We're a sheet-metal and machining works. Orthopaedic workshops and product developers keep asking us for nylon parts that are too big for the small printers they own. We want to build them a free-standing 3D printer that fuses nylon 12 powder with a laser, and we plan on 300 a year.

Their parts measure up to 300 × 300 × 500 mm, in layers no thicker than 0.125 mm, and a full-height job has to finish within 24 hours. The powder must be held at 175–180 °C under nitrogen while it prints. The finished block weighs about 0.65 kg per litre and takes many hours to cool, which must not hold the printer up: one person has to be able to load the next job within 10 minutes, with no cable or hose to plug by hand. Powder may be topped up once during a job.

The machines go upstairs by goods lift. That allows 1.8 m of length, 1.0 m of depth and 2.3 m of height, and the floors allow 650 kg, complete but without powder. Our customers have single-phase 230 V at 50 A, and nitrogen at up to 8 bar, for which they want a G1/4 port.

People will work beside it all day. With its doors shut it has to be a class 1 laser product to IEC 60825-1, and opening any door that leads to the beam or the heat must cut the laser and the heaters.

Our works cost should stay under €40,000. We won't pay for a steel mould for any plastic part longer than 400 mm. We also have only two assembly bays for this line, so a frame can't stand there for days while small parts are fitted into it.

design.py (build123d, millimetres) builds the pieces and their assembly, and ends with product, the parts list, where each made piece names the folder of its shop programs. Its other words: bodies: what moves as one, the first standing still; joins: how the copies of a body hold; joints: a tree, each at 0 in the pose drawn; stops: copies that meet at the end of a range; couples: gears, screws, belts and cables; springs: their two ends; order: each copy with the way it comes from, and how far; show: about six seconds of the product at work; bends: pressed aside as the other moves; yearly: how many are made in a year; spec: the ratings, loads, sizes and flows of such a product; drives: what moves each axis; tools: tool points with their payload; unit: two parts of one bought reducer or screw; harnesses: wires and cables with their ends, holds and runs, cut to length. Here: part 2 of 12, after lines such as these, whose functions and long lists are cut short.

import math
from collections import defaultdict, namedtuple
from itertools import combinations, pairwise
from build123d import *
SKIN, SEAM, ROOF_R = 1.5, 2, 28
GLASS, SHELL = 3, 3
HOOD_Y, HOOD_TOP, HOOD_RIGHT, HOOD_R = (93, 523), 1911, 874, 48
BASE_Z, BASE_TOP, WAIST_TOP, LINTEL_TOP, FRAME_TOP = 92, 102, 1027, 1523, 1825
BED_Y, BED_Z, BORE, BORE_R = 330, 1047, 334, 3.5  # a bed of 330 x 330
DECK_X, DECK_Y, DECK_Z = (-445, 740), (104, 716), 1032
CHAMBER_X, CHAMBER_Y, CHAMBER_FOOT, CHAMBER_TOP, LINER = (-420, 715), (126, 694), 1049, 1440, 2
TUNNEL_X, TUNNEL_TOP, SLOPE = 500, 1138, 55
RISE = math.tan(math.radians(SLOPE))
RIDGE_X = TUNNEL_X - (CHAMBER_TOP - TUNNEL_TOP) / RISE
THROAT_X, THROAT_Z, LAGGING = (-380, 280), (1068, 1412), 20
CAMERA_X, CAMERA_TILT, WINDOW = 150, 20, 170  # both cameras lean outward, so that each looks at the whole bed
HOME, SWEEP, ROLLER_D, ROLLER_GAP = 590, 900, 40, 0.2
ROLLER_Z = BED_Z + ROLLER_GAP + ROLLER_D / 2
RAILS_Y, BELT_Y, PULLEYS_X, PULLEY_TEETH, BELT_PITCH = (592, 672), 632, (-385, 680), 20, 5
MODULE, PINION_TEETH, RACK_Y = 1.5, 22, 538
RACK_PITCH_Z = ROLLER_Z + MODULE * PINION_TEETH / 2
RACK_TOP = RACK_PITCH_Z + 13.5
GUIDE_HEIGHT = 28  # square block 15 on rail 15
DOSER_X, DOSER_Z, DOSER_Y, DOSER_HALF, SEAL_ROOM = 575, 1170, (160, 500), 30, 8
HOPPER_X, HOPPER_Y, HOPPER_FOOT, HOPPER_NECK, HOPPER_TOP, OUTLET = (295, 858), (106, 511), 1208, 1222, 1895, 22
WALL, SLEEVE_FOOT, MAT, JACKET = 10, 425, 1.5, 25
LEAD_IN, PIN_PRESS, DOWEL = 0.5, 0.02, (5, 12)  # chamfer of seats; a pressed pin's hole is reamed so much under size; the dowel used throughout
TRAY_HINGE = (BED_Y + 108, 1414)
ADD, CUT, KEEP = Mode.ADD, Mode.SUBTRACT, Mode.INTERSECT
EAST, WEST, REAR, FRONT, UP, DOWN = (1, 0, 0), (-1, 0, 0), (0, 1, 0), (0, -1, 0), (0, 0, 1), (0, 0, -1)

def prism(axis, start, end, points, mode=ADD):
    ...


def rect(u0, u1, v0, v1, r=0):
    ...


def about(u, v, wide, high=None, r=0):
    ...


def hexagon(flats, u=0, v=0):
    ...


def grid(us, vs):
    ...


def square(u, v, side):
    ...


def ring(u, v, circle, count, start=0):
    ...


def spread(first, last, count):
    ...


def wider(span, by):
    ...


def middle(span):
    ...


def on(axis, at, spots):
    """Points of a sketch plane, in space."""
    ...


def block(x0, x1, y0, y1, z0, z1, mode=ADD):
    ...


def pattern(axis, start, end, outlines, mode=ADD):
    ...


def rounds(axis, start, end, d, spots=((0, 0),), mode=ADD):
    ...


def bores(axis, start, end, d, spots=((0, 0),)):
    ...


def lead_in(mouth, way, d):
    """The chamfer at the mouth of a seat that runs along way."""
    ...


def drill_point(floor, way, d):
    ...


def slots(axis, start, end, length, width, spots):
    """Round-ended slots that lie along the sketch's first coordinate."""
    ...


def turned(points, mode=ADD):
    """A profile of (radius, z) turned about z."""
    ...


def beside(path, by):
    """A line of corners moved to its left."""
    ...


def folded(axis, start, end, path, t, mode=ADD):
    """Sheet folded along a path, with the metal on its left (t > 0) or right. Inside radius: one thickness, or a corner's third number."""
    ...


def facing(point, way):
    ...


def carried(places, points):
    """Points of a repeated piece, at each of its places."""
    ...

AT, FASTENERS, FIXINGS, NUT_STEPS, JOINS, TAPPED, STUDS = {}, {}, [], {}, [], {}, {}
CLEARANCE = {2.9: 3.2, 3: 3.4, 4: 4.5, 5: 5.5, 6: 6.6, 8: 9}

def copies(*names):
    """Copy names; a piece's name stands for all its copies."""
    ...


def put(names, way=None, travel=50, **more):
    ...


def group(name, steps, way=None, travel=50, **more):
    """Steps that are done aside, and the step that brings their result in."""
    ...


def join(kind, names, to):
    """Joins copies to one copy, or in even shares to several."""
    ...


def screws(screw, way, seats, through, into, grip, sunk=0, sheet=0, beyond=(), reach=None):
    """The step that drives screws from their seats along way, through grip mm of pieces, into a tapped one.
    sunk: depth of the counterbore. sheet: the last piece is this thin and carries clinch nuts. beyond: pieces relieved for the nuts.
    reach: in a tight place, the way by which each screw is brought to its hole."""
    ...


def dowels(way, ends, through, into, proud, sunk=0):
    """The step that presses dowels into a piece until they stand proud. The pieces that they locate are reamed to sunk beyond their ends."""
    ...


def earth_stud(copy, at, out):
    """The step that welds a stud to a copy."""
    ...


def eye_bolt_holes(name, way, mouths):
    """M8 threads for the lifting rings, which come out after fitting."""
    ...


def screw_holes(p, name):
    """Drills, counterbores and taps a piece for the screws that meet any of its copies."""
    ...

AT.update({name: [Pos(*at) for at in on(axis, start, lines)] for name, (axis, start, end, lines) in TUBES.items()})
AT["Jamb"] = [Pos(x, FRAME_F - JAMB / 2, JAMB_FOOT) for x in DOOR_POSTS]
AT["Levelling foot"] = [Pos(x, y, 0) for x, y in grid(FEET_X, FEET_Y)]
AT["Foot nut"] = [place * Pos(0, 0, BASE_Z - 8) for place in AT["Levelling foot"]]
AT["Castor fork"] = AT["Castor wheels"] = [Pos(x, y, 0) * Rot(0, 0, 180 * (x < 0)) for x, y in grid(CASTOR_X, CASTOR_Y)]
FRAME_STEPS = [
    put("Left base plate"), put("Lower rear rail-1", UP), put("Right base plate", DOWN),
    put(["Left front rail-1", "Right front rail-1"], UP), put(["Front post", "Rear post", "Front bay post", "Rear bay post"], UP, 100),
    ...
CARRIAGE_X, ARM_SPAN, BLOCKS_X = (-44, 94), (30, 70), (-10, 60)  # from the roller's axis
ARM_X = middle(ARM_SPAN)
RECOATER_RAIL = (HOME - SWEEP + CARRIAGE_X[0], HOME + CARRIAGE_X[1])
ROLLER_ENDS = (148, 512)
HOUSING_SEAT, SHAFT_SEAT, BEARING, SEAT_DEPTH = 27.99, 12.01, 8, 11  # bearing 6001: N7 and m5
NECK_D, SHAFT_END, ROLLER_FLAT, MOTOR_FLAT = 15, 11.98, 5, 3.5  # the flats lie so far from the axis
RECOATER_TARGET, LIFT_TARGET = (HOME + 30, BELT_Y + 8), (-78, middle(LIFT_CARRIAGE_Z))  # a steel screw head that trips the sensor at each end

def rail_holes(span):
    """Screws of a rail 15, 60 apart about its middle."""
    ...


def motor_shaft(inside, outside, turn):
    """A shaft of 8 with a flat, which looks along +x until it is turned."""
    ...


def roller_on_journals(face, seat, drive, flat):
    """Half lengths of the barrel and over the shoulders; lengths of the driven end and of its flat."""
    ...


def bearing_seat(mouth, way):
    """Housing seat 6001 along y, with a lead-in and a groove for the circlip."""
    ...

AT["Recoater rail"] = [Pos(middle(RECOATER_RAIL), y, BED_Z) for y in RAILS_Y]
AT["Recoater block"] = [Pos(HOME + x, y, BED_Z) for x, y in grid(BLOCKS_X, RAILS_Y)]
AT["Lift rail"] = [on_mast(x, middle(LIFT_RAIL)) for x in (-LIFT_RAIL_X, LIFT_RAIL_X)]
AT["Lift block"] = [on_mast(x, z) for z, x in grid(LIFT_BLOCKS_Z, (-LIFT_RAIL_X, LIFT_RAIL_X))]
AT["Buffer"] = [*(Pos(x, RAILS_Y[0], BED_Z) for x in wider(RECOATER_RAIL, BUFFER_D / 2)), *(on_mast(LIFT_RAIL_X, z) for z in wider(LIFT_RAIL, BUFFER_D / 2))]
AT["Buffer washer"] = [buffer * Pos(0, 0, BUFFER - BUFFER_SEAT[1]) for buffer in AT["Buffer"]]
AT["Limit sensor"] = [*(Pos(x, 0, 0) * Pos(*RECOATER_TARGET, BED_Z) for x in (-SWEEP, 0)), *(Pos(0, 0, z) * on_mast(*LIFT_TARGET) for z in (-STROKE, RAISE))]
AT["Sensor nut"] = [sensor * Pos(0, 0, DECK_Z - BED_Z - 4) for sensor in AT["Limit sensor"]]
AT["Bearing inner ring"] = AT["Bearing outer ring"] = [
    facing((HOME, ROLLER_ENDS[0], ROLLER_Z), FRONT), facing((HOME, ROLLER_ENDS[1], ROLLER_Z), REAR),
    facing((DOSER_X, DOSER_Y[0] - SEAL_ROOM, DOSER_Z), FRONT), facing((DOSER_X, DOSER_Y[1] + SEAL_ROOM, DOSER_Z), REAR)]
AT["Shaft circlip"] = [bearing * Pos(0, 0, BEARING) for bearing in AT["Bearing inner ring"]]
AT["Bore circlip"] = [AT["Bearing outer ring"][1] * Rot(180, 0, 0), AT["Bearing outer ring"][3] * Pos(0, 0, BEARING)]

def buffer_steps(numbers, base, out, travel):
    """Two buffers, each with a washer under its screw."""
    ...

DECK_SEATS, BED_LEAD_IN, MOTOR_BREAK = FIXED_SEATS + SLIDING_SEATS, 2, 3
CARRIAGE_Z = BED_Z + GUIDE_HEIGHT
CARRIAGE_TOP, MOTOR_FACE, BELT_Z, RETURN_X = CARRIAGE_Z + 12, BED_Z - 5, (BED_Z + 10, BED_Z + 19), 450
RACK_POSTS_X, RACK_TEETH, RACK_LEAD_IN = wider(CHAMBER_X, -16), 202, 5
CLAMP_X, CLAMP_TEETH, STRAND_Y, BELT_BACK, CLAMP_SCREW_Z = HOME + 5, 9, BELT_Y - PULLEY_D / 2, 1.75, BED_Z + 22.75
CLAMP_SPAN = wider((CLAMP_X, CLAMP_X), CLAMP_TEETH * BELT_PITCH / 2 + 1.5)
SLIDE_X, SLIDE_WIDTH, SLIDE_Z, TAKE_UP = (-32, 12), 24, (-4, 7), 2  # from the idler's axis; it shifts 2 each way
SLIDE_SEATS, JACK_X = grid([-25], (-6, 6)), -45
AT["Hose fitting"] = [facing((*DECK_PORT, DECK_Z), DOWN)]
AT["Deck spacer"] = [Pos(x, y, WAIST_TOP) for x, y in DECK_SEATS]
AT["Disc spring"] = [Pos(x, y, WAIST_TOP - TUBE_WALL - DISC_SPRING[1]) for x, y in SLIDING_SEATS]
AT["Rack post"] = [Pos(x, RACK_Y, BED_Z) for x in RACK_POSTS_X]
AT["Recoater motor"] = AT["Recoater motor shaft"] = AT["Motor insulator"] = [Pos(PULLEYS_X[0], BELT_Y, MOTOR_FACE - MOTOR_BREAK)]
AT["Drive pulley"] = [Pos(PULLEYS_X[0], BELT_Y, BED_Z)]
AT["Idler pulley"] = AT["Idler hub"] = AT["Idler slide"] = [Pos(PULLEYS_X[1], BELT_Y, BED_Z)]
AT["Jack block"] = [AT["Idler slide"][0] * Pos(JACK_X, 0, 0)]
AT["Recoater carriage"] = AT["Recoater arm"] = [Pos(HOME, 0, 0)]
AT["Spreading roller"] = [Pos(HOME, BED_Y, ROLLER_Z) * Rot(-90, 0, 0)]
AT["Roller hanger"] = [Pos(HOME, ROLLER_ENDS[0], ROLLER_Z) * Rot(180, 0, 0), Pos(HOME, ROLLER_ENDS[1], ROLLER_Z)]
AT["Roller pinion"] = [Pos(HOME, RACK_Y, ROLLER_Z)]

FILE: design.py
def make_roller_hanger():
    """It skims the deck and reaches ahead of the roller, as a cheek that keeps the heap of powder from the rack and the rails."""
    with BuildPart() as p:
        half = ROLLER_Z - BED_Z - 0.5
        prism("y", BEARING - SEAT_DEPTH, 14, [(-38, -half, 2), (ARM_SPAN[0], -half), (ARM_SPAN[0], half), (-38, half, 2)])
        bearing_seat(BEARING - SEAT_DEPTH, 1)
        bores("y", BEARING, 14, 23)
        screw_holes(p, "Roller hanger")
    return p.part


def make_spreading_roller():
    """Spins against its travel; journals: shaft seat 6001."""
    with BuildPart() as p:
        seat = ROLLER_ENDS[1] - BED_Y
        roller_on_journals(seat - 4, seat, 44, 12)
    return p.part


def make_roller_pinion():
    with BuildPart() as p:
        pitch_r = MODULE * PINION_TEETH / 2
        flank = [(pitch_r - 1.25 * MODULE, 4.6), (pitch_r - 0.6 * MODULE, 4.5), (pitch_r, 3.7), (pitch_r + MODULE, 1.4)]  # radius, degrees from the tooth's middle
        tooth = [(r, -a) for r, a in flank] + flank[::-1]
        prism("y", -7.5, 7.5, [ring(0, 0, 2 * r, 1, 90 + a + 360 * k / PINION_TEETH)[0] for k in range(PINION_TEETH) for r, a in tooth])
        rounds("y", 7.5, 17.5, 26)
        bores("y", -7.5, 17.5, 12)
        screw_holes(p, "Roller pinion")
    return p.part


def make_roller_rack():
    with BuildPart() as p:
        step, lean = math.pi * MODULE, math.tan(math.radians(20))
        teeth = [HOME + (RACK_LEAD_IN + 0.5 - k) * step for k in range(RACK_TEETH)]
        flanks = [(x + side * (step / 4 + up * lean), RACK_PITCH_Z + up) for x in teeth for side, up in ((1, 1.25 * MODULE), (1, -MODULE), (-1, -MODULE), (-1, 1.25 * MODULE))]
        prism("y", RACK_Y - 7.5, RACK_Y + 7.5, [(flanks[0][0], RACK_TOP), *flanks, (flanks[-1][0], RACK_TOP)])
        screw_holes(p, "Roller rack")
    return p.part


def make_rack_beam():
    with BuildPart() as p:
        block(*wider(RACK_POSTS_X, 10), RACK_Y - 10, RACK_Y + 10, RACK_TOP, RACK_TOP + 30)
        screw_holes(p, "Rack beam")
    return p.part


def make_rack_post():
    with BuildPart() as p:
        rounds("z", 0, RACK_TOP - BED_Z, 20)
        screw_holes(p, "Rack post")
    return p.part


eye_bolt_holes("Deck", REAR, on("y", DECK_Y[0], grid(wider(DECK_X, -150), [middle((DECK_Z, BED_Z))])))
eye_bolt_holes("Deck", FRONT, on("y", DECK_Y[1], grid(wider(DECK_X, -150), [middle((DECK_Z, BED_Z))])))
join("glue", ["Rim seal", "Return gasket"], "Deck")
join("snap", "Shaft circlip", ["Spreading roller", "Metering roller"])
join("snap", "Bore circlip", ["Roller hanger-2", "Doser end plate-2"])
join("press", ["Bearing inner ring-1", "Bearing inner ring-2"], "Spreading roller")
join("press", ["Bearing outer ring-1", "Bearing outer ring-2"], "Roller hanger")
PULLEY_SCREW = screws("ISO4026 M4x6", EAST, [(PULLEYS_X[0] - MOTOR_FLAT - 6, BELT_Y, BED_Z + 4.5)], [], "Drive pulley", 0, sunk=2)
PINION_SCREW = screws("ISO4026 M4x6", DOWN, [(HOME, RACK_Y + 13, ROLLER_Z + ROLLER_FLAT + 6)], [], "Roller pinion", 0, sunk=3)
CLAMP_STEPS = [
    put("Belt clamp", UP), put("Clamp plate", UP),
    screws("ISO7380 M4x16", REAR, on("y", STRAND_Y - BELT_BACK - 3, grid((CLAMP_X - 9, CLAMP_X + 9), [CLAMP_SCREW_Z])), "Clamp plate", "Belt clamp", 3),
]
CARRIAGE_STEPS = [
    *group("carriage", [put("Recoater carriage"), screws("ISO7380 M5x10", UP, [(*RECOATER_TARGET, CARRIAGE_Z)], [], "Recoater carriage", 0),
                        dowels(DOWN, [(HOME + ARM_X + 8 * side, BELT_Y + 14 * side, CARRIAGE_TOP + 6) for side in (-1, 1)], "Recoater arm", "Recoater carriage", 6, sunk=19)], UP),
    screws("ISO4762 M4x12", DOWN, carried(AT["Recoater block"], on("z", GUIDE_HEIGHT + 7, square(0, 0, 26))), "Recoater carriage", "Recoater block", 7, sunk=5),
    screws("ISO4762 M4x16", DOWN, on("z", CARRIAGE_Z + 7, grid(wider(CLAMP_SPAN, -6), [BELT_Y - 8])), "Recoater carriage", "Belt clamp", 7, sunk=5),
    put("Recoater arm", UP),
    screws("ISO4762 M6x35", DOWN, on("z", CARRIAGE_TOP + 25, grid([HOME + ARM_X], spread(*RAILS_Y, 3))), "Recoater arm", "Recoater carriage", 25),
]
# The hangers are tightened with the roller lying on feeler strips, which takes out the sag of the arm
HANGER_SCREWS = screws("ISO4762 M5x45", WEST, on("x", HOME + ARM_SPAN[1] - 6, grid(wider(ROLLER_ENDS, 7), (ROLLER_Z - 6.5, ROLLER_Z + 6.5))), "Recoater arm", "Roller hanger", 34, sunk=6)
DECK_STEPS = [
    put("Deck"), put(["Rim seal", "Hose fitting", "Return gasket"], DOWN),
    # The front rail is pushed against three dowels, and the rear one is set from it
    dowels(DOWN, carried(AT["Recoater rail"][:1], on("z", 3.5, grid((-450, 30, 450), [-10]))), [], "Deck", 3.5), put("Recoater rail", UP),
    screws("ISO4762 M4x20", DOWN, carried(AT["Recoater rail"], on("z", 9.7, rail_holes(RECOATER_RAIL))), "Recoater rail", "Deck", 9.7, sunk=5.3),
    put(["Limit sensor-1", "Limit sensor-2"], DOWN), put(["Sensor nut-1", "Sensor nut-2"], DOWN), put("Motor insulator", DOWN), put(["Recoater motor", "Recoater motor shaft"], DOWN),
    screws("ISO4762 M4x12", UP, carried(AT["Recoater motor"], on("z", -5, square(0, 0, 47.14))), ["Recoater motor", "Motor insulator"], "Deck", 5 + MOTOR_BREAK),
    put("Drive pulley", UP), PULLEY_SCREW, put(["Idler slide", "Jack block"], UP),
    screws("ISO4762 M3x10", DOWN, carried(AT["Jack block"], on("z", 4.5, grid([0], (-10, 10)))), "Jack block", "Deck", 4.5, sunk=3.5),
    put(["Idler pulley", "Idler hub"], UP), screws("ISO7380 M6x25", DOWN, carried(AT["Idler hub"], [(0, 0, 23)]), "Idler hub", "Idler slide", 23 - SLIDE_Z[1]),
    put("Recoater belt", in_place="wound"), screws("ISO4026 M4x16", EAST, carried(AT["Idler slide"], [(SLIDE_X[0] - 16, 0, 4)]), [], "Jack block", 0, sunk=3),
    screws("ISO4762 M4x16", DOWN, carried(AT["Idler slide"], on("z", SLIDE_Z[1], SLIDE_SEATS)), [], "Deck", SLIDE_Z[1] - SLIDE_Z[0]), *CLAMP_STEPS,
    put("Recoater block", EAST, 160), *buffer_steps((1, 2), "Deck", UP, 50),
    *CARRIAGE_STEPS,
    *group("roller", [put("Spreading roller"), put(["Bearing inner ring-1", "Bearing outer ring-1"], FRONT), put("Shaft circlip-1", FRONT), put("Roller hanger-1", FRONT),
                      *group("fixed bearing", [put("Roller hanger-2"), put(["Bearing inner ring-2", "Bearing outer ring-2"], FRONT), put("Bore circlip-1", FRONT)], REAR, 60),
                      put("Shaft circlip-2", REAR), put("Roller pinion", REAR), PINION_SCREW], UP),
    HANGER_SCREWS, put("Rack post", UP),
    *group("rack", [put("Rack beam"), put("Roller rack", DOWN),
                    screws("ISO4762 M5x30", DOWN, on("z", RACK_TOP + 23, grid(spread(HOME - SWEEP, HOME, 5), [RACK_Y])), "Rack beam", "Roller rack", 23, sunk=7)], UP),
    screws("ISO4762 M6x80", DOWN, on("z", BED_Z + 68, grid(RACK_POSTS_X, [RACK_Y])), ["Rack beam", "Rack post"], "Deck", 68, sunk=13),
]

# ======================================================================== Process chamber, lamps and optical cassette
CHAMBER_LINE = [(CHAMBER_X[0], CHAMBER_FOOT), (CHAMBER_X[0], CHAMBER_TOP), (RIDGE_X, CHAMBER_TOP), (TUNNEL_X, TUNNEL_TOP), (CHAMBER_X[1], TUNNEL_TOP), (CHAMBER_X[1], CHAMBER_FOOT)]
CHAMBER_SKIN = beside(CHAMBER_LINE, LINER)
ROOF_Z, FLANGE = CHAMBER_TOP + LINER, 22
CHAMBER_SEATS = grid(spread(*wider(CHAMBER_X, -30), 6), wider(CHAMBER_Y, 14)) + grid(wider(CHAMBER_X, 14), spread(*wider(CHAMBER_Y, -60), 3))
CAMERAS, CAMERA_THREAD = grid((-CAMERA_X, CAMERA_X), [BED_Y]), (30, 1.5)
CAMERA_PORT_D, CAMERA_PORT_BORE, CAMERA_PORT_TOP, CAMERA_PORT_NUT, COLLAR_SPIGOT = 48, 43, 22, 9, 8
CAMERA_USB = {"Thermal camera": (0, 22, 58), "Viewing camera": (0, 19, 13)}
LAMP_PITCH, LAMP_GAP, LAMP_DEPTH, FEED_PORT_Z, FEED_LAMP_AT = 128, 25, 44, 1255, (385, 1228)
BOSS_THREAD, BOSS_D, BOSS_TOP, TERMINAL_TOP = (20, 1.5), 26, LINER + LAGGING, 37  # ports in the roof; heights from its inner face
LAMP_LENGTHS = {"Quartz lamp": 114.2, "Feed lamp": 327.4}  # between the contacts: R7s 118 and 330
LAMP_SEATS, SHIELD_SEATS = grid((-LAMP_PITCH, LAMP_PITCH), [0]), [(-170, -27), (170, 27)]
SEAT_Z, TRAY_Z, CASSETTE, CASSETTE_GASKET, TRAY_SWING = CHAMBER_TOP - 10, (1408, 1420), 196, 3, 35
THUMB_Y, PURGE_X, BUSH_SEAT = BED_Y - 112, 60, (9, 6)
TRAY_BUSHES, BANK_STEPS = grid((0, PURGE_X), [THUMB_Y]), []
SOCKET_NOSE = 2.5
PURGE_COLLAR, COLLAR_INLET, PURGE_TEE = 26, (34, 6), (16, 37.5)  # a camera's purge collar; inlets and outlets, as reach and height
HATCH_X, HATCH_Z, HATCH_LAP, HATCH_LAGGING = (-390, 480), (1076, 1240), 18, 15
HATCH_SEATS = [*grid(spread(HATCH_X[0] - 10, HATCH_X[1] + 10, 7), [HATCH_Z[0] - 10]), *grid(spread(HATCH_X[0] - 10, 395, 6), [HATCH_Z[1] + 10]), (HATCH_X[0] - 10, middle(HATCH_Z)), (460, middle(HATCH_Z))]


def on_slope(y, z):
    return Pos(TUNNEL_X - (z - TUNNEL_TOP) / RISE, y, z) * Rot(0, SLOPE, 0)


# Four banks of three zones round the bed. One long lamp hangs level under the slope: the recoater waits with the dose beneath it, beside the bed
LAMP_BANKS = [*(Pos(0, BED_Y + y, CHAMBER_TOP) for y in (-164, 164)), *(Pos(x, BED_Y, CHAMBER_TOP) * Rot(0, 0, 90) for x in (-228, 228)),
              Pos(FEED_LAMP_AT[0], BED_Y, FEED_LAMP_AT[1] + LAMP_GAP) * Rot(0, 0, -90)]
FEED_PORT = on_slope(BED_Y, FEED_PORT_Z) * Rot(0, 0, 90)
SLOPE_OUT = Plane(FEED_PORT).z_dir
AT["Lamp frame"] = AT["Lamp shield"] = [bank * Pos(0, 0, -LAMP_GAP) for bank in LAMP_BANKS]
AT["Lamp spacer"] = [frame * Pos(x, y, 0) for frame in AT["Lamp frame"][:4] for x, y in LAMP_SEATS]
AT["Lamp wedge"] = [Pos(0, BED_Y + y, 0) for y, _ in LAMP_SEATS]
AT["Quartz lamp"] = [frame * Pos(k * LAMP_PITCH, 0, -SKIN) for frame in AT["Lamp frame"][:4] for k in (-1, 0, 1)]
AT["Feed lamp"] = [AT["Lamp frame"][4] * Pos(0, 0, -SKIN)]
AT["Lamp socket"] = [lamp * Rot(0, 0, turn) * Pos(length / 2 - 1, 0, 0) for name, length in LAMP_LENGTHS.items() for lamp in AT[name] for turn in (0, 180)]
CAMERA_AXES = [Pos(x, y, ROOF_Z) * Rot(0, math.copysign(CAMERA_TILT, x), 0) for x, y in CAMERAS]
AT["Camera port"] = [axis * Rot(0, 0, turn) for axis, turn in zip(CAMERA_AXES, (0, 180))]
AT["Purge collar"] = [axis * Pos(0, 0, CAMERA_PORT_TOP) for axis in CAMERA_AXES]
AT["Thermal camera"], AT["Viewing camera"] = ([collar * Pos(0, 0, PURGE_COLLAR)] for collar in AT["Purge collar"])
AT["Tray lug"] = [Pos(x, *TRAY_HINGE) for x in (-114.5, 114.5)]
AT["Tray pin"] = [facing((side * 96, *TRAY_HINGE), (side, 0, 0)) for side in (-1, 1)]
AT["Tray bush"] = [Pos(x, y, TRAY_Z[1]) for x, y in TRAY_BUSHES]
AT["Purge fitting"] = [Pos(PURGE_X, THUMB_Y, CHAMBER_TOP)]
AT["Thumbscrew"] = [Pos(0, THUMB_Y, TRAY_Z[0])]
AT["Oxygen sensor"] = [Pos(-215, 640, ROOF_Z)]
AT["Feed-through"] = [*LAMP_BANKS[:4], FEED_PORT, on_slope(DOSER_Y[1] + 12, 1190)]
AT["Heat limiter"] = [Pos(-330, 490, CHAMBER_TOP)]
AT["Roof boss"] = AT["Feed-through"] + AT["Heat limiter"]


def chamber_outline(low):
    return [(CHAMBER_SKIN[0][0], low), *CHAMBER_SKIN[1:-1], (CHAMBER_SKIN[-1][0], low)]


def chamber_wall(y, out):
    prism("y", y, y + out * LINER, chamber_outline(CHAMBER_FOOT + 2 * LINER))
    folded("x", *wider(CHAMBER_X, LINER), [(y, CHAMBER_FOOT + 10), (y, CHAMBER_FOOT), (y + out * FLANGE, CHAMBER_FOOT)], out * LINER)


def screw_in_body():
    rounds("z", 0, BOSS_TOP, BOSS_THREAD[0])
    prism("z", BOSS_TOP, BOSS_TOP + 6, hexagon(24))


def roof_ports(d, sensor):
    for name, across_hole in (("Roof boss", d), ("Oxygen sensor", sensor)):
        with Locations(*AT[name]):
            Cylinder(across_hole / 2, 2 * BOSS_TOP + 2, mode=CUT)


def quartz_lamp(length):
    rounds("x", -length / 2, length / 2, 8, [(0, -24)])
    rounds("x", 10 - length / 2, length / 2 - 10, 11, [(0, -24)])


def hatch_outline(lap, r):
    """The opening behind the gallery, widened by lap; one corner follows the slope."""
    (left, right), (low, high), knee = HATCH_X, HATCH_Z, 1120
    corners = [(left, low), (right, low), (right, knee), (right - (high - knee) / RISE, high), (left, high)]
    return [(*at, r) for at in beside([corners[-1], *corners, corners[0]], -lap)[1:-1]]


def make_chamber_shell():
    with BuildPart() as p:
        folded("y", *CHAMBER_Y, [(CHAMBER_X[0] - FLANGE, CHAMBER_FOOT), *CHAMBER_LINE, (CHAMBER_X[1] + FLANGE, CHAMBER_FOOT)], LINER)
        prism("z", CHAMBER_TOP, ROOF_Z, about(0, BED_Y, WINDOW, r=6), CUT)
        bores("z", CHAMBER_TOP, ROOF_Z, CAMERA_PORT_BORE, CAMERAS)
        bores("z", CHAMBER_TOP, ROOF_Z, 10, TRAY_BUSHES[1:])
        prism("z", TUNNEL_TOP, TUNNEL_TOP + LINER, rect(DOSER_X - 14, DOSER_X + 14, *DOSER_Y, 2), CUT)
        roof_ports(BOSS_THREAD[0] + 1, 12.5)
        screw_holes(p, "Chamber shell")
    return p.part


def make_chamber_front_wall():
    with BuildPart() as p:
        chamber_wall(CHAMBER_Y[0], -1)
        prism("y", CHAMBER_Y[0] - LINER, CHAMBER_Y[0], rect(*wider(THROAT_X, -5), *wider(THROAT_Z, -5), 6), CUT)
        screw_holes(p, "Chamber front wall")
    return p.part


def make_chamber_rear_wall():
    with BuildPart() as p:
        chamber_wall(CHAMBER_Y[1], 1)
        prism("y", CHAMBER_Y[1], CHAMBER_Y[1] + LINER, hatch_outline(0, 8), CUT)
        screw_holes(p, "Chamber rear wall")
    return p.part


def make_hatch_gasket():
    with BuildPart() as p:
        wall = CHAMBER_Y[1] + LINER
        prism("y", wall, wall + 2, hatch_outline(HATCH_LAP, 8))
        prism("y", wall, wall + 2, hatch_outline(0, 8), CUT)
        screw_holes(p, "Hatch gasket")
    return p.part


def make_gallery_hatch():
    """Belt, tensioner and guide blocks are reached through it, with the upper rear panel off."""
    with BuildPart() as p:
        face = CHAMBER_Y[1] + LINER + 2
        prism("y", face, face + LINER, hatch_outline(HATCH_LAP, 8))
        screw_holes(p, "Gallery hatch")
    return p.part


def make_hatch_insulation():
    with BuildPart() as p:
        face = CHAMBER_Y[1] + 2 * LINER + 2
        prism("y", face, face + HATCH_LAGGING, hatch_outline(0, 8))
    return p.part


def make_gallery_baffle():
    """Keeps the lamps' heat from the rails and the belt."""
    with BuildPart() as p:
        low = RACK_TOP + 32
        prism("y", RACK_Y - 1, RACK_Y + 1, [(CHAMBER_X[0], low), (*CHAMBER_LINE[1], 3), (*CHAMBER_LINE[2], 3), (TUNNEL_X - 2 / RISE, TUNNEL_TOP + 2), (TUNNEL_X - 2 / RISE, low)])
    return p.part


def make_baffle_insulation():
    with BuildPart() as p:
        low, left, top = RACK_TOP + 33, CHAMBER_X[0] + 2, CHAMBER_TOP - 2
        prism("y", RACK_Y + 1, RACK_Y + 1 + LAGGING, [(left, low), (left, top), (RIDGE_X - 2, top), (TUNNEL_X - 4, TUNNEL_TOP), (TUNNEL_X - 4, low)])
    return p.part


def make_dose_chute():
    with BuildPart() as p:
        folded("y", *wider(DOSER_Y, 3), [(DOSER_X + 42, TUNNEL_TOP), (DOSER_X + 18, TUNNEL_TOP), (DOSER_X - 26, TUNNEL_TOP - 44)], SKIN)
    return p.part


def make_chute_heater():
    with BuildPart() as p:
        under = beside([(DOSER_X + 12, TUNNEL_TOP - 6), (DOSER_X - 22, TUNNEL_TOP - 40)], SKIN)
        folded("y", *DOSER_Y, under, MAT)
    return p.part


def make_chamber_gasket():
    with BuildPart() as p:
        prism("z", BED_Z, CHAMBER_FOOT, rect(*wider(CHAMBER_X, FLANGE), *wider(CHAMBER_Y, FLANGE), 6))
        prism("z", BED_Z, CHAMBER_FOOT, rect(*CHAMBER_X, *CHAMBER_Y, 2), CUT)
        screw_holes(p, "Chamber gasket")
    return p.part


def make_camera_port(mitred=True):
    """Its mitred foot stands on the roof and aims the camera; the bore widens under the thread, clear of the view."""
    with BuildPart() as p:
        r, bore, nut, shoulder = CAMERA_PORT_D / 2, CAMERA_PORT_BORE / 2, CAMERA_THREAD[0] / 2, CAMERA_PORT_TOP - CAMERA_PORT_NUT
        drop = r * math.tan(math.radians(CAMERA_TILT))
        foot = -math.ceil(drop + 1)
        turned([(bore, foot), (r, foot), (r, CAMERA_PORT_TOP), (nut, CAMERA_PORT_TOP), (nut, shoulder), (bore, shoulder)])
        if mitred:
            split(bisect_by=Plane.XY.rotated((0, CAMERA_TILT, 0)))
    return p.part


def make_purge_collar():
    """Holds a camera off the hot roof; cold nitrogen enters under its window and flows down the port."""
    with BuildPart() as p:
        r, (reach, high) = CAMERA_THREAD[0] / 2, COLLAR_INLET
        rounds("y", -reach, 0, 9, [(0, high)])
        turned([(0, -COLLAR_SPIGOT), (r, -COLLAR_SPIGOT), (r, 0), (20, 0), (20, PURGE_COLLAR), (0, PURGE_COLLAR)])
        turned([(0, -COLLAR_SPIGOT), (13, -COLLAR_SPIGOT), (11, 0), (11, PURGE_COLLAR - 16), (r, PURGE_COLLAR - 16), (r, PURGE_COLLAR), (0, PURGE_COLLAR)], CUT)
        bores("y", -reach, 0, 2.5, [(0, high)])
    return p.part


def make_roof_boss():
    with BuildPart() as p:
        turned(rect(BOSS_THREAD[0] / 2, BOSS_D / 2, LINER, BOSS_TOP))
    return p.part


def make_feed_through():
    with BuildPart() as p:
        screw_in_body()
        rounds("z", BOSS_TOP, TERMINAL_TOP, 22)
    return p.part


def make_heat_limiter():
    with BuildPart() as p:
        screw_in_body()
        rounds("z", -60, 0, 8)
        prism("z", BOSS_TOP + 6, TERMINAL_TOP, about(0, 0, 22, r=3))
    return p.part


def make_thermal_camera():
    with BuildPart() as p:
        prism("z", 0, 72, about(0, 0, 44, r=8))
        rounds("z", -15, 0, 30)
        sockets("Thermal camera")
    return p.part


def make_viewing_camera():
    with BuildPart() as p:
        prism("z", 0, 25, about(0, 0, 38, r=6))
        rounds("z", -15, 0, 30)
        sockets("Viewing camera")
    return p.part


def make_oxygen_sensor():
    with BuildPart() as p:
        turned([(0, -30), (6, -30), (6, 0), (24, 0), (24, 4), (11, 4), (11, 55), (0, 55)])
        screw_holes(p, "Oxygen sensor")
    return p.part


def make_roof_insulation():
    with BuildPart() as p:
        block(CHAMBER_SKIN[1][0] - LAGGING, CHAMBER_SKIN[2][0], *wider(CHAMBER_Y, LINER + LAGGING), ROOF_Z, ROOF_Z + LAGGING)
        prism("z", ROOF_Z, ROOF_Z + LAGGING, about(0, BED_Y, WINDOW + 12, r=5), CUT)
        bores("z", ROOF_Z, ROOF_Z + LAGGING, CAMERA_PORT_D + 12, grid(wider((-CAMERA_X, CAMERA_X), 3), [BED_Y]))
        bores("z", ROOF_Z, ROOF_Z + LAGGING, 16, TRAY_BUSHES[1:])
        roof_ports(BOSS_D + 4, 52)
        screw_holes(p, "Roof insulation")
    return p.part


def make_end_insulation():
    with BuildPart() as p:
        block(CHAMBER_SKIN[1][0] - LAGGING, CHAMBER_SKIN[1][0], *wider(CHAMBER_Y, LINER + LAGGING), CHAMBER_FOOT + 8, ROOF_Z)
    return p.part


def make_slope_insulation():
    with BuildPart() as p:
        folded("y", *wider(CHAMBER_Y, LINER + LAGGING), [CHAMBER_SKIN[2], (CHAMBER_SKIN[3][0] - 20 / RISE, CHAMBER_SKIN[3][1] + 20)], LAGGING)
        roof_ports(BOSS_D + 4, 52)
        screw_holes(p, "Slope insulation")
    return p.part


def make_front_insulation():
    with BuildPart() as p:
        wall = CHAMBER_Y[0] - LINER
        prism("y", wall - LAGGING, wall, chamber_outline(CHAMBER_FOOT + 8))
        prism("y", wall - LAGGING, wall, rect(*wider(THROAT_X, 10), BED_Z - 10, THROAT_Z[1] + 10, 10), CUT)
    return p.part


def make_rear_insulation():
    with BuildPart() as p:
        wall = CHAMBER_Y[1] + LINER
        prism("y", wall, wall + LAGGING, chamber_outline(CHAMBER_FOOT + 8))
        prism("y", wall, wall + LAGGING, rect(HATCH_X[0] - HATCH_LAP - 2, CHAMBER_X[1] + LINER, CHAMBER_FOOT, HATCH_Z[1] + HATCH_LAP + 2), CUT)
    return p.part


def make_tunnel_insulation():
    with BuildPart() as p:
        wall = CHAMBER_Y[1] + LINER
        block(HATCH_X[1] + HATCH_LAP + 2, CHAMBER_X[1] + LINER, wall, wall + LAGGING, CHAMBER_FOOT + 8, TUNNEL_TOP + LINER)
    return p.part


def make_lamp_frame():
    with BuildPart() as p:
        folded("x", -1.5 * LAMP_PITCH, 1.5 * LAMP_PITCH, [(-32, -LAMP_DEPTH), (-20, -LAMP_DEPTH), (-20, 0), (20, 0), (20, -LAMP_DEPTH), (32, -LAMP_DEPTH)], -SKIN)
        feed = LAMP_LENGTHS["Feed lamp"] / 2 - 1
        bores("z", -SKIN, 0, 8.2, grid([-feed, feed, *(place.position.X for place in AT["Lamp socket"][:6])], [0]))
        screw_holes(p, "Lamp frame")
    return p.part


def make_lamp_shield():
    with BuildPart() as p:
        top = -LAMP_DEPTH - SKIN
        prism("z", top - 1, top, about(0, 0, 3 * LAMP_PITCH, 64, 3))
        pattern("z", top - 1, top, [about(k * LAMP_PITCH, y, 118, 11, 4) for k, y in grid((-1, 0, 1), (-13, 0, 13))], CUT)
        screw_holes(p, "Lamp shield")
    return p.part


def make_lamp_spacer():
    with BuildPart() as p:
        rounds("z", 0, LAMP_GAP, 12)
        screw_holes(p, "Lamp spacer")
    return p.part


def make_lamp_wedge():
    """Hangs the feed lamp level under the slope."""
    with BuildPart() as p:
        x, z = FEED_LAMP_AT
        low, high = ((u, v) for u, _, v in carried([FEED_PORT], on("z", 0, grid([0], (-11, 11)))))
        prism("y", -6, 6, [(x - 8, z), (x + 15, z), low, high, (x - 8, z + 14)])
        screw_holes(p, "Lamp wedge")
    return p.part


def make_lamp_socket():
    with BuildPart() as p:
        prism("x", -7, 7, [(-7.5, 0), (-7.5, -32, 7), (7.5, -32, 7), (7.5, -4), (16.5, -4), (16.5, 0)])
        bores("x", -7, 1, 8, [(0, -24)])
        rounds("z", 0, SOCKET_NOSE, 8)  # the ceramic lines the frame's hole
        screw_holes(p, "Lamp socket")
    return p.part


def make_quartz_lamp():
    with BuildPart() as p:
        quartz_lamp(LAMP_LENGTHS["Quartz lamp"])
    return p.part


def make_feed_lamp():
    with BuildPart() as p:
        quartz_lamp(LAMP_LENGTHS["Feed lamp"])
    return p.part


def make_cassette_seat():
    with BuildPart() as p:
        prism("z", SEAT_Z, CHAMBER_TOP, rect(-122, 122, BED_Y - 122, BED_Y + 128, 5))
        prism("z", SEAT_Z, CHAMBER_TOP, about(0, BED_Y, WINDOW, r=6), CUT)
        bores("z", SEAT_Z, CHAMBER_TOP, 5, TRAY_BUSHES)
        screw_holes(p, "Cassette seat")
    return p.part


def make_tray_lug():
    with BuildPart() as p:
        prism("x", -6, 6, [(-16, SEAT_Z - TRAY_HINGE[1]), (-16, -7, 6), (16, -7, 6), (16, SEAT_Z - TRAY_HINGE[1])])
        bores("x", -6, 6, 5.1)
        screw_holes(p, "Tray lug")
    return p.part


def make_tray_pin():
    with BuildPart() as p:
        rounds("z", 0, 24, 5)
    return p.part

def make_cassette_tray():
    """Swings down until its tail meets the seat. Nitrogen comes through one bush into a channel, and leaves over the purge lip as a curtain under the window."""
    with BuildPart() as p:
        swing = math.radians(TRAY_SWING)
        tail = (SEAT_Z - TRAY_HINGE[1] - (TRAY_Z[1] - TRAY_HINGE[1]) * math.cos(swing)) / math.sin(swing)
        prism("z", *TRAY_Z, rect(-108, 108, BED_Y - 122, TRAY_HINGE[0] + tail, 5))
        prism("z", *TRAY_Z, about(0, BED_Y, WINDOW + 6, r=6), CUT)
        prism("z", TRAY_Z[1] - 4, TRAY_Z[1], about(0, BED_Y, CASSETTE + 0.4, r=6), CUT)
        prism("z", TRAY_Z[0], TRAY_Z[0] + 3, about(0, THUMB_Y + 13, 160, 10, 3.5), CUT)
        prism("z", TRAY_Z[0], TRAY_Z[0] + 3, about(PURGE_X, THUMB_Y + 5, 10, 20, 5), CUT)
        prism("z", TRAY_Z[0], TRAY_Z[0] + 0.5, about(0, THUMB_Y + 23, 160, 20), CUT)
        bores("z", *TRAY_Z, CLEARANCE[5], TRAY_BUSHES)
        bores("z", TRAY_Z[1] - BUSH_SEAT[1], TRAY_Z[1], BUSH_SEAT[0], TRAY_BUSHES)
        for side in (-1, 1):
            bores("x", side * 96, side * 108, 5 - PIN_PRESS, [TRAY_HINGE])
            add(drill_point((side * 96, *TRAY_HINGE), (-side, 0, 0), 5), mode=CUT)
        screw_holes(p, "Cassette tray")
    return p.part


def make_tray_bush():
    with BuildPart() as p:
        bore, spigot, foot = CLEARANCE[5] / 2, BUSH_SEAT[0] / 2 + 0.02, 0.5 - BUSH_SEAT[1]
        turned([(bore, foot), (spigot - 0.3, foot), (spigot, foot + 0.8), (spigot, 0), (7, 0), (7, SEAT_Z - TRAY_Z[1]), (bore, SEAT_Z - TRAY_Z[1])])
    return p.part


def make_purge_lip():
    with BuildPart() as p:
        prism("z", TRAY_Z[0] - 1, TRAY_Z[0], rect(-100, 100, THUMB_Y - 9, BED_Y - WINDOW / 2 - 3, 2))
        bores("z", TRAY_Z[0] - 1, TRAY_Z[0], 12, TRAY_BUSHES[:1])
        screw_holes(p, "Purge lip")
    return p.part


def make_purge_fitting():
    with BuildPart() as p:
        turned([(0, -6), (2.5, -6), (2.5, 0), (4, 0), (4, 30), (0, 30)])
        prism("z", 30, 45, hexagon(12))
        rounds("x", -PURGE_TEE[0], PURGE_TEE[0], 9, [(0, PURGE_TEE[1])])
        bores("z", -6, 45, 2.5)
        bores("x", -PURGE_TEE[0], PURGE_TEE[0], 2.5, [(0, PURGE_TEE[1])])
    return p.part


def make_cassette_frame():
    with BuildPart() as p:
        prism("z", TRAY_Z[1] - 4, SEAT_Z - 2, about(0, BED_Y, CASSETTE, r=6))
        prism("z", TRAY_Z[1] - 4, SEAT_Z - 2, about(0, BED_Y, WINDOW, r=6), CUT)
        prism("z", SEAT_Z - 7, SEAT_Z - 2, about(0, BED_Y, WINDOW + 13, r=4), CUT)
    return p.part


def make_window_bed():
    with BuildPart() as p:
        prism("z", SEAT_Z - 7, SEAT_Z - 6, about(0, BED_Y, WINDOW + 12.5, r=4))
        prism("z", SEAT_Z - 7, SEAT_Z - 6, about(0, BED_Y, WINDOW, r=6), CUT)
    return p.part


def make_laser_window():
    with BuildPart() as p:
        prism("z", SEAT_Z - 6, SEAT_Z - 2, about(0, BED_Y, WINDOW + 10, r=4))
    return p.part


def make_cassette_gasket():
    """Soft silicone sponge, which the thumbscrew squeezes until the tray's bushes meet the seat."""
    with BuildPart() as p:
        low = SEAT_Z - 2
        prism("z", low, low + CASSETTE_GASKET, about(0, BED_Y, CASSETTE, r=6))
        prism("z", low, low + CASSETTE_GASKET, about(0, BED_Y, WINDOW + 2, r=6), CUT)
    return p.part


def make_thumbscrew():
    with BuildPart() as p:
        turned([(0, -11.5), (10, -11.5), (10, -7.5), (5, -7.5), (5, 0), (2.5, 0), (2.5, 30), (0, 30)])
    return p.part


def lamp_steps(k):
    """One bank is built and wired on the bench, each lamp between its two sockets; then it is screwed under the roof from outside, and gets its shield."""
    frame, roof = AT["Lamp frame"][k], AT["Feed-through"][k]
    lagging, spacer, first = ("Slope insulation", "Lamp wedge", 0) if k == 4 else ("Roof insulation", "Lamp spacer", 2 * k)
    up, along = Plane(frame).z_dir, Plane(frame).x_dir
    lamps = list(enumerate(copies(*LAMP_LENGTHS)))[3 * k:3 * k + 3]
    BANK_STEPS.append([
        put(f"Lamp frame-{k + 1}"), put(copies(spacer)[first:first + 2], up), screws("ISO7380 M4x8", up, carried([frame], on("z", -SKIN, LAMP_SEATS)), "Lamp frame", spacer, SKIN),
        *(step for n, lamp in lamps for step in group(f"lamp {n + 1}", [put(lamp), put(f"Lamp socket-{2 * n + 1}", along), put(f"Lamp socket-{2 * n + 2}", -along)], -up)),
        screws("ISO7380 M3x8", up, carried(AT["Lamp socket"][6 * k:6 * k + 6], [(0, 12, -4)]), "Lamp socket", "Lamp frame", 4)])
    return [*group(f"bank {k + 1}", BANK_STEPS[k], -up),
            screws("ISO7380 M4x8", -Plane(roof).z_dir, carried([roof], on("z", LINER, LAMP_SEATS)), ["Chamber shell", lagging], spacer, LINER, sunk=LAGGING),
            put(f"Lamp shield-{k + 1}", -up),
            screws("ISO7380 M3x8", up, carried([frame], on("z", -LAMP_DEPTH - SKIN - 1, SHIELD_SEATS)), "Lamp shield", "Lamp frame", 1)]


join("weld", ["Chamber front wall", "Chamber rear wall", "Gallery baffle", "Dose chute", "Camera port", "Roof boss"], "Chamber shell")  # TIG
join("glue", ["Chute heater", "Baffle insulation", "Hatch insulation", "Tunnel insulation"], ["Dose chute", "Gallery baffle", "Gallery hatch", "Chamber rear wall"])
join("glue", ["Roof insulation", "End insulation", "Slope insulation"], "Chamber shell")
join("glue", ["Front insulation", "Rear insulation"], ["Chamber front wall", "Chamber rear wall"])
join("glue", ["Window bed", "Cassette gasket"], "Cassette frame")
join("glue", "Laser window", "Window bed")
join("press", ["Tray pin", "Tray bush"], "Cassette tray")
join("rests", "Cassette frame", "Cassette tray")
TRAY_STEPS = [
    put("Cassette tray"), put("Tray bush", UP), put("Purge lip", DOWN), screws("ISO7380 M3x8", UP, on("z", TRAY_Z[0] - 1, grid(spread(-90, 90, 4), [THUMB_Y])), "Purge lip", "Cassette tray", 1),
    put("Cassette frame", UP), put("Window bed", UP), put("Laser window", UP), put("Cassette gasket", UP),
]
CHAMBER_STEPS = [
    put("Chamber shell"), put(["Gallery baffle", "Dose chute"], DOWN, 400), put("Baffle insulation", REAR, 160), put("Chamber front wall", FRONT), put("Chamber rear wall", REAR), put("Camera port", UP),
    *(put(copy, Plane(place).z_dir) for name in ("Roof boss", "Feed-through", "Heat limiter") for copy, place in zip(copies(name), AT[name])), earth_stud("Chamber shell-1", (520, 600, TUNNEL_TOP + LINER), UP),
    put("Chute heater", DOWN, 100), put("Cassette seat", DOWN),
    screws("ISO4762 M4x10", DOWN, on("z", ROOF_Z, grid((-112, 112), (BED_Y - 105, BED_Y))), ["Chamber shell", "Roof insulation"], "Cassette seat", LINER, sunk=LAGGING),
    *group("cassette tray", [*TRAY_STEPS, put("Tray pin-1", WEST), put("Tray pin-2", EAST), put("Tray lug-1", WEST), put("Tray lug-2", EAST)], DOWN),
    screws("ISO4762 M4x20", DOWN, carried(AT["Tray lug"], on("z", ROOF_Z - TRAY_HINGE[1], grid([0], (-10, 10)))), ["Chamber shell", "Roof insulation", "Cassette seat"], "Tray lug", ROOF_Z - SEAT_Z, sunk=LAGGING),
    put("Thumbscrew", DOWN), *(step for k in range(5) for step in lamp_steps(k)),
]

# ======================================================================== Doser and hopper
DOSER_LENGTH, DOSER_END, DOSER_MOUNT = DOSER_Y[1] - DOSER_Y[0], SEAL_ROOM + SEAT_DEPTH, 50
SEAL_SEAT, GEARHEAD_SEAT, FLUTES, FLUTE_D, FLUTE_CIRCLE = 24, 22.1, 8, 8, 41
DOSER_DOWEL = (26, 9)
GAP_PLATE, GAP_SEATS = (1.5, 15.5), grid([8], (-130, 0, 130))  # down the slope from the cheek's top edge
DOSER_MOTOR_Y = DOSER_Y[1] + DOSER_END + DOSER_MOUNT
HOPPER_BEVEL, HOPPER_JOINT = 143, 690
FILL_D, FILL_PITCH, NECK_THREAD, CAP_THREAD, CAP_FLOOR = 100, 2, (10, 22.4), (10, 20), 24  # the neck squeezes the cap's gasket by a fifth
HOPPER_LEFT = [(DOSER_X - OUTLET, HOPPER_FOOT), (DOSER_X - OUTLET, HOPPER_NECK), (HOPPER_X[0], HOPPER_NECK + (DOSER_X - OUTLET - HOPPER_X[0]) * RISE), (HOPPER_X[0], HOPPER_TOP), (HOPPER_JOINT, HOPPER_TOP)]
HOPPER_RIGHT = [(DOSER_X + OUTLET, HOPPER_FOOT), (DOSER_X + OUTLET, HOPPER_NECK), (HOPPER_X[1], HOPPER_NECK + (HOPPER_X[1] - DOSER_X - OUTLET) * RISE),
                (HOPPER_X[1], HOPPER_TOP - HOPPER_BEVEL), (HOPPER_X[1] - HOPPER_BEVEL, HOPPER_TOP), (HOPPER_JOINT, HOPPER_TOP)]
HOPPER_OUTLINE = HOPPER_RIGHT[:-1] + HOPPER_LEFT[-2::-1]
FILL_GRID = (19, 3, 64)  # slot, bar and length
FILL_WAY = Vector(1, 0, 1).normalized()
FILL_AT = Vector(HOPPER_X[1] - 58, middle(HOOD_Y), HOPPER_TOP - HOPPER_BEVEL + 58)
SIGHT_Z, TICK_X, TICK, LEVEL_TICKS = (1226, 1762), (DOSER_X - 7, DOSER_X + OUTLET + 2), (2, 0.5), (1268, 1366, 1452, 1530, 1600, 1664, 1725)
LUGS = [(340, -1), (480, -1), (340, 1), (720, 1)]
HOOD_SEATS = grid((340, 660), (300, 470))
AT["Doser cheek"] = [Pos(DOSER_X, BED_Y, DOSER_Z) * Rot(0, 0, turn) for turn in (180, 0)]
AT["Gap plate"] = [cheek * Pos(OUTLET - LINER, 0, DOSER_HALF) * Rot(0, -SLOPE, 0) * Rot(0, 0, 180) for cheek in AT["Doser cheek"]]
AT["Doser end plate"] = [Pos(DOSER_X, DOSER_Y[0], DOSER_Z) * Rot(0, 0, 180), Pos(DOSER_X, DOSER_Y[1], DOSER_Z)]
AT["Doser shaft seal"] = [place * Rot(-90, 0, 0) for place in AT["Doser end plate"]]
AT["Metering roller"] = [Pos(DOSER_X, BED_Y, DOSER_Z) * Rot(-90, 0, 0)]
AT["Doser motor mount"] = [Pos(DOSER_X, DOSER_Y[1] + DOSER_END, DOSER_Z)]
AT["Doser motor"] = AT["Doser motor shaft"] = AT["Doser coupling"] = [Pos(DOSER_X, DOSER_MOTOR_Y, DOSER_Z) * Rot(90, 0, 0)]
AT["Fill neck"] = AT["Fill cap"] = AT["Cap gasket"] = [facing(FILL_AT, FILL_WAY)]
AT["Hopper lug"] = [Pos(x, HOPPER_Y[side > 0], FRAME_TOP) * Rot(0, 0, 90 - 90 * side) for x, side in LUGS]
AT["Hood boss"] = [Pos(x, y, HOPPER_TOP) for x, y in HOOD_SEATS]
AT["Level sensor"] = AT["Level sensor boss"] = [facing((DOSER_X, HOPPER_Y[1], 1300), REAR)]


def make_doser_cheek():
    with BuildPart() as p:
        h = DOSER_HALF
        prism("y", -DOSER_LENGTH / 2, DOSER_LENGTH / 2, [(14, -h), (62, -h), (62, 8 - h), (32, 8 - h, 3), (32, h - 10, 2), (44, h - 10), (44, h), (OUTLET - LINER, h), (OUTLET - LINER - 10, h - 10 * RISE), (14, -10)])
        bores("y", -DOSER_LENGTH / 2, DOSER_LENGTH / 2, 40.6)
        screw_holes(p, "Doser cheek")
        add([drill_point((DOSER_DOWEL[0], side * (DOSER_LENGTH / 2 - 8), DOSER_DOWEL[1]), (0, -side, 0), DOWEL[0]) for side in (-1, 1)], mode=CUT)
    return p.part


def make_gap_plate():
    """Strikes the flutes off level; it is set in its slots to a feeler gauge."""
    with BuildPart() as p:
        prism("z", 0, SKIN, rect(*GAP_PLATE, 0.3 - DOSER_LENGTH / 2, DOSER_LENGTH / 2 - 0.3, 0.5))
        slots("z", 0, SKIN, CLEARANCE[3] + 2, CLEARANCE[3], GAP_SEATS)
    return p.part


def make_doser_end_plate():
    with BuildPart() as p:
        block(-44, 44, 0, DOSER_END, -DOSER_HALF, DOSER_HALF)
        bearing_seat(DOSER_END, -1)
        bores("y", 0, SEAL_ROOM, SEAL_SEAT)
        lead_in((0, SEAL_ROOM, 0), FRONT, SEAL_SEAT)
        screw_holes(p, "Doser end plate")
    return p.part


def make_doser_shaft_seal():
    with BuildPart() as p:
        turned(rect(7.5, 12, 0, 5))
    return p.part


def make_metering_roller():
    """Eight flutes of 7 mL: a quarter turn gives one layer. Journals: shaft seat 6001."""
    with BuildPart() as p:
        face, seat = DOSER_LENGTH / 2 - 0.3, DOSER_LENGTH / 2 + SEAL_ROOM
        roller_on_journals(face, seat, 35, 14)
        bores("z", -face, face, FLUTE_D, ring(0, 0, FLUTE_CIRCLE, FLUTES, 180 / FLUTES))
    return p.part


def make_doser_motor_mount():
    with BuildPart() as p:
        block(-31, 31, 0, DOSER_MOUNT, -22, 22)
        prism("z", -22, 22, rect(-19, 19, -10, DOSER_MOUNT - 6, 5.5), CUT)
        bores("y", DOSER_MOUNT - 6, DOSER_MOUNT, GEARHEAD_SEAT)
        screw_holes(p, "Doser motor mount")
    return p.part


def make_doser_motor():
    with BuildPart() as p:
        rounds("z", -36, 0, 36)
        rounds("z", 0, 2, 22)
        prism("z", -84, -36, about(0, 0, 42, r=5))
        bores("z", -15, 2, 8.1)
        screw_holes(p, "Doser motor")
        sockets("Doser motor")
    return p.part


def make_doser_motor_shaft():
    with BuildPart() as p:
        motor_shaft(15, 22, 90)
    return p.part


def make_doser_coupling():
    with BuildPart() as p:
        turned([(4, 10), (12.5, 10), (12.5, 40), (6, 40), (6, 24), (4, 24)])
        screw_holes(p, "Doser coupling")
    return p.part


def make_hopper_left_wall():
    with BuildPart() as p:
        folded("y", *wider(HOPPER_Y, -LINER), HOPPER_LEFT, -LINER)
    return p.part


def make_hopper_right_wall():
    with BuildPart() as p:
        folded("y", *wider(HOPPER_Y, -LINER), HOPPER_RIGHT, LINER)
        with Locations(*AT["Fill neck"]):
            with GridLocations(FILL_GRID[0] + FILL_GRID[1], 1, 3, 1):  # a grid that keeps hands from the doser
                Box(FILL_GRID[0], FILL_GRID[2], 4 * LINER, mode=CUT)
    return p.part


def make_hopper_front_wall():
    with BuildPart() as p:
        prism("y", HOPPER_Y[0], HOPPER_Y[0] + LINER, HOPPER_OUTLINE)
        prism("y", HOPPER_Y[0], HOPPER_Y[0] + LINER, rect(DOSER_X - 15, DOSER_X + 15, *SIGHT_Z, 6), CUT)
    return p.part


def make_hopper_rear_wall():
    with BuildPart() as p:
        prism("y", HOPPER_Y[1] - LINER, HOPPER_Y[1], HOPPER_OUTLINE)
        with Locations(*AT["Level sensor"]):
            Cylinder(9.5, 4 * LINER, mode=CUT)
    return p.part


def make_hopper_flange():
    with BuildPart() as p:
        prism("z", HOPPER_FOOT - 6, HOPPER_FOOT, rect(DOSER_X - 44, DOSER_X + 44, HOPPER_Y[0], DOSER_Y[1] + DOSER_END, 3))
        prism("z", HOPPER_FOOT - 6, HOPPER_FOOT, about(DOSER_X, BED_Y, 2 * (OUTLET - LINER), DOSER_LENGTH, 3), CUT)
        screw_holes(p, "Hopper flange")
    return p.part


def make_hopper_gasket():
    with BuildPart() as p:
        prism("z", DOSER_Z + DOSER_HALF, HOPPER_FOOT - 6, about(DOSER_X, BED_Y, 88, DOSER_LENGTH + 2 * DOSER_END, 3))
        prism("z", DOSER_Z + DOSER_HALF, HOPPER_FOOT - 6, about(DOSER_X, BED_Y, 2 * (OUTLET - LINER), DOSER_LENGTH, 3), CUT)
        screw_holes(p, "Hopper gasket")
    return p.part


def make_hopper_lug():
    with BuildPart() as p:
        folded("x", -25, 25, [(0, 28), (0, 0), (48, 0)], 4)
        screw_holes(p, "Hopper lug")
    return p.part


def make_hood_boss():
    with BuildPart() as p:
        rounds("z", 0, HOOD_TOP - 2 - HOPPER_TOP, 16)
        screw_holes(p, "Hood boss")
    return p.part


def make_fill_neck():
    with BuildPart() as p:
        r, (low, high) = FILL_D / 2, NECK_THREAD
        turned([(r - 4, 0), (r - 1.5, 0), (r - 1.5, low), (r, low), (r, high - 1.5), (r - 1.5, high), (r - 4, high)])
    return p.part


def make_fill_cap():
    with BuildPart() as p:
        r, (low, high) = FILL_D / 2, CAP_THREAD
        turned([(0, CAP_FLOOR), (r + 0.5, CAP_FLOOR), (r + 0.5, high), (r, high), (r, low), (r + 5, low), (r + 5, CAP_FLOOR + 4, 2), (0, CAP_FLOOR + 4)])
    return p.part


def make_cap_gasket():
    """Springs into the undercut behind the cap's thread."""
    with BuildPart() as p:
        turned(rect(FILL_D / 2 - 8, FILL_D / 2 + 0.5, CAP_FLOOR - 2, CAP_FLOOR))
    return p.part


def make_level_sensor_boss():
    with BuildPart() as p:
        turned(rect(9, 18, 0, 8))
    return p.part


def make_level_sensor():
    with BuildPart() as p:
        rounds("z", -8, 62, 18)
    return p.part


def make_sight_glass():
    """Ticks to read the powder's level by."""
    with BuildPart() as p:
        front = HOPPER_Y[0] - GLASS
        prism("y", front, HOPPER_Y[0], rect(DOSER_X - OUTLET, DOSER_X + OUTLET, *wider(SIGHT_Z, 10), 4))
        pattern("y", front, front + TICK[1], [rect(*wider(TICK_X, TICK[0] / 2), *wider((z, z), TICK[0] / 2), TICK[0] / 2) for z in LEVEL_TICKS], CUT)
    return p.part


join("press", ["Bearing inner ring-3", "Bearing inner ring-4"], "Metering roller")
join("press", ["Bearing outer ring-3", "Bearing outer ring-4"], "Doser end plate")
join("press", "Doser shaft seal", "Doser end plate")
join("weld", ["Hopper left wall", "Hopper right wall", "Hopper flange", "Hopper lug-1", "Hopper lug-2"], "Hopper front wall")  # TIG
join("weld", ["Hopper left wall", "Hopper right wall", "Hopper flange", "Hopper lug-3", "Hopper lug-4", "Level sensor boss"], "Hopper rear wall")
join("weld", ["Hopper right wall", "Hopper flange", "Hood boss"], "Hopper left wall")
join("weld", ["Hopper flange", "Fill neck"], "Hopper right wall")
join("snap", "Cap gasket", "Fill cap")
join("glue", "Sight glass", "Hopper front wall")
DOSER_TIES = grid((DOSER_X - 26, DOSER_X + 26), (DOSER_Z - 20, DOSER_Z + 20))
DOSER_SET_SCREWS = [screws("ISO4026 M4x6", DOWN, [(DOSER_X, DOSER_MOTOR_Y - along, DOSER_Z + r + 6)], [], "Doser coupling", 0, sunk=4) for along, r in ((16, MOTOR_FLAT), (33, ROLLER_FLAT))]
DOSER_STEPS = [
    put("Metering roller"), put("Doser cheek-1", WEST), put("Doser cheek-2", EAST), put("Gap plate", UP),
    *(screws("ISO7380 M3x8", -Plane(plate).z_dir, carried([plate], on("z", SKIN, GAP_SEATS)), [], "Doser cheek", SKIN) for plate in AT["Gap plate"]),
    *(dowels(way, on("y", y, grid(wider((DOSER_X, DOSER_X), DOSER_DOWEL[0]), [DOSER_Z + DOSER_DOWEL[1]])), "Doser end plate", "Doser cheek", 6, sunk=DOSER_END - 6) for y, way in zip(wider(DOSER_Y, 6), (REAR, FRONT))),
    put("Doser end plate-1", FRONT), put("Doser end plate-2", REAR),
    screws("ISO4762 M5x20", REAR, on("y", DOSER_Y[0] - 10, DOSER_TIES), "Doser end plate", "Doser cheek", 10, sunk=DOSER_END - 10),
    screws("ISO4762 M5x20", FRONT, on("y", DOSER_Y[1] + 10, DOSER_TIES), "Doser end plate", "Doser cheek", 10, sunk=DOSER_END - 10),
    put("Doser shaft seal-1", FRONT), put("Doser shaft seal-2", REAR),
    put(["Bearing inner ring-3", "Bearing outer ring-3"], FRONT), put(["Bearing inner ring-4", "Bearing outer ring-4"], REAR),
    put("Shaft circlip-3", FRONT), put(["Shaft circlip-4", "Bore circlip-2"], REAR),
    *group("doser drive", [put("Doser motor mount"), put(["Doser motor", "Doser motor shaft"], REAR),
                           screws("ISO4762 M3x10", REAR, on("y", DOSER_MOTOR_Y - 6, ring(DOSER_X, DOSER_Z, 28, 4, 45)), "Doser motor mount", "Doser motor", 6),
                           put("Doser coupling", FRONT), DOSER_SET_SCREWS[0]], REAR),
    screws("ISO4762 M4x60", FRONT, on("y", DOSER_MOTOR_Y, grid((DOSER_X - 26, DOSER_X + 26), [DOSER_Z])), "Doser motor mount", "Doser end plate", DOSER_MOUNT), DOSER_SET_SCREWS[1],
]
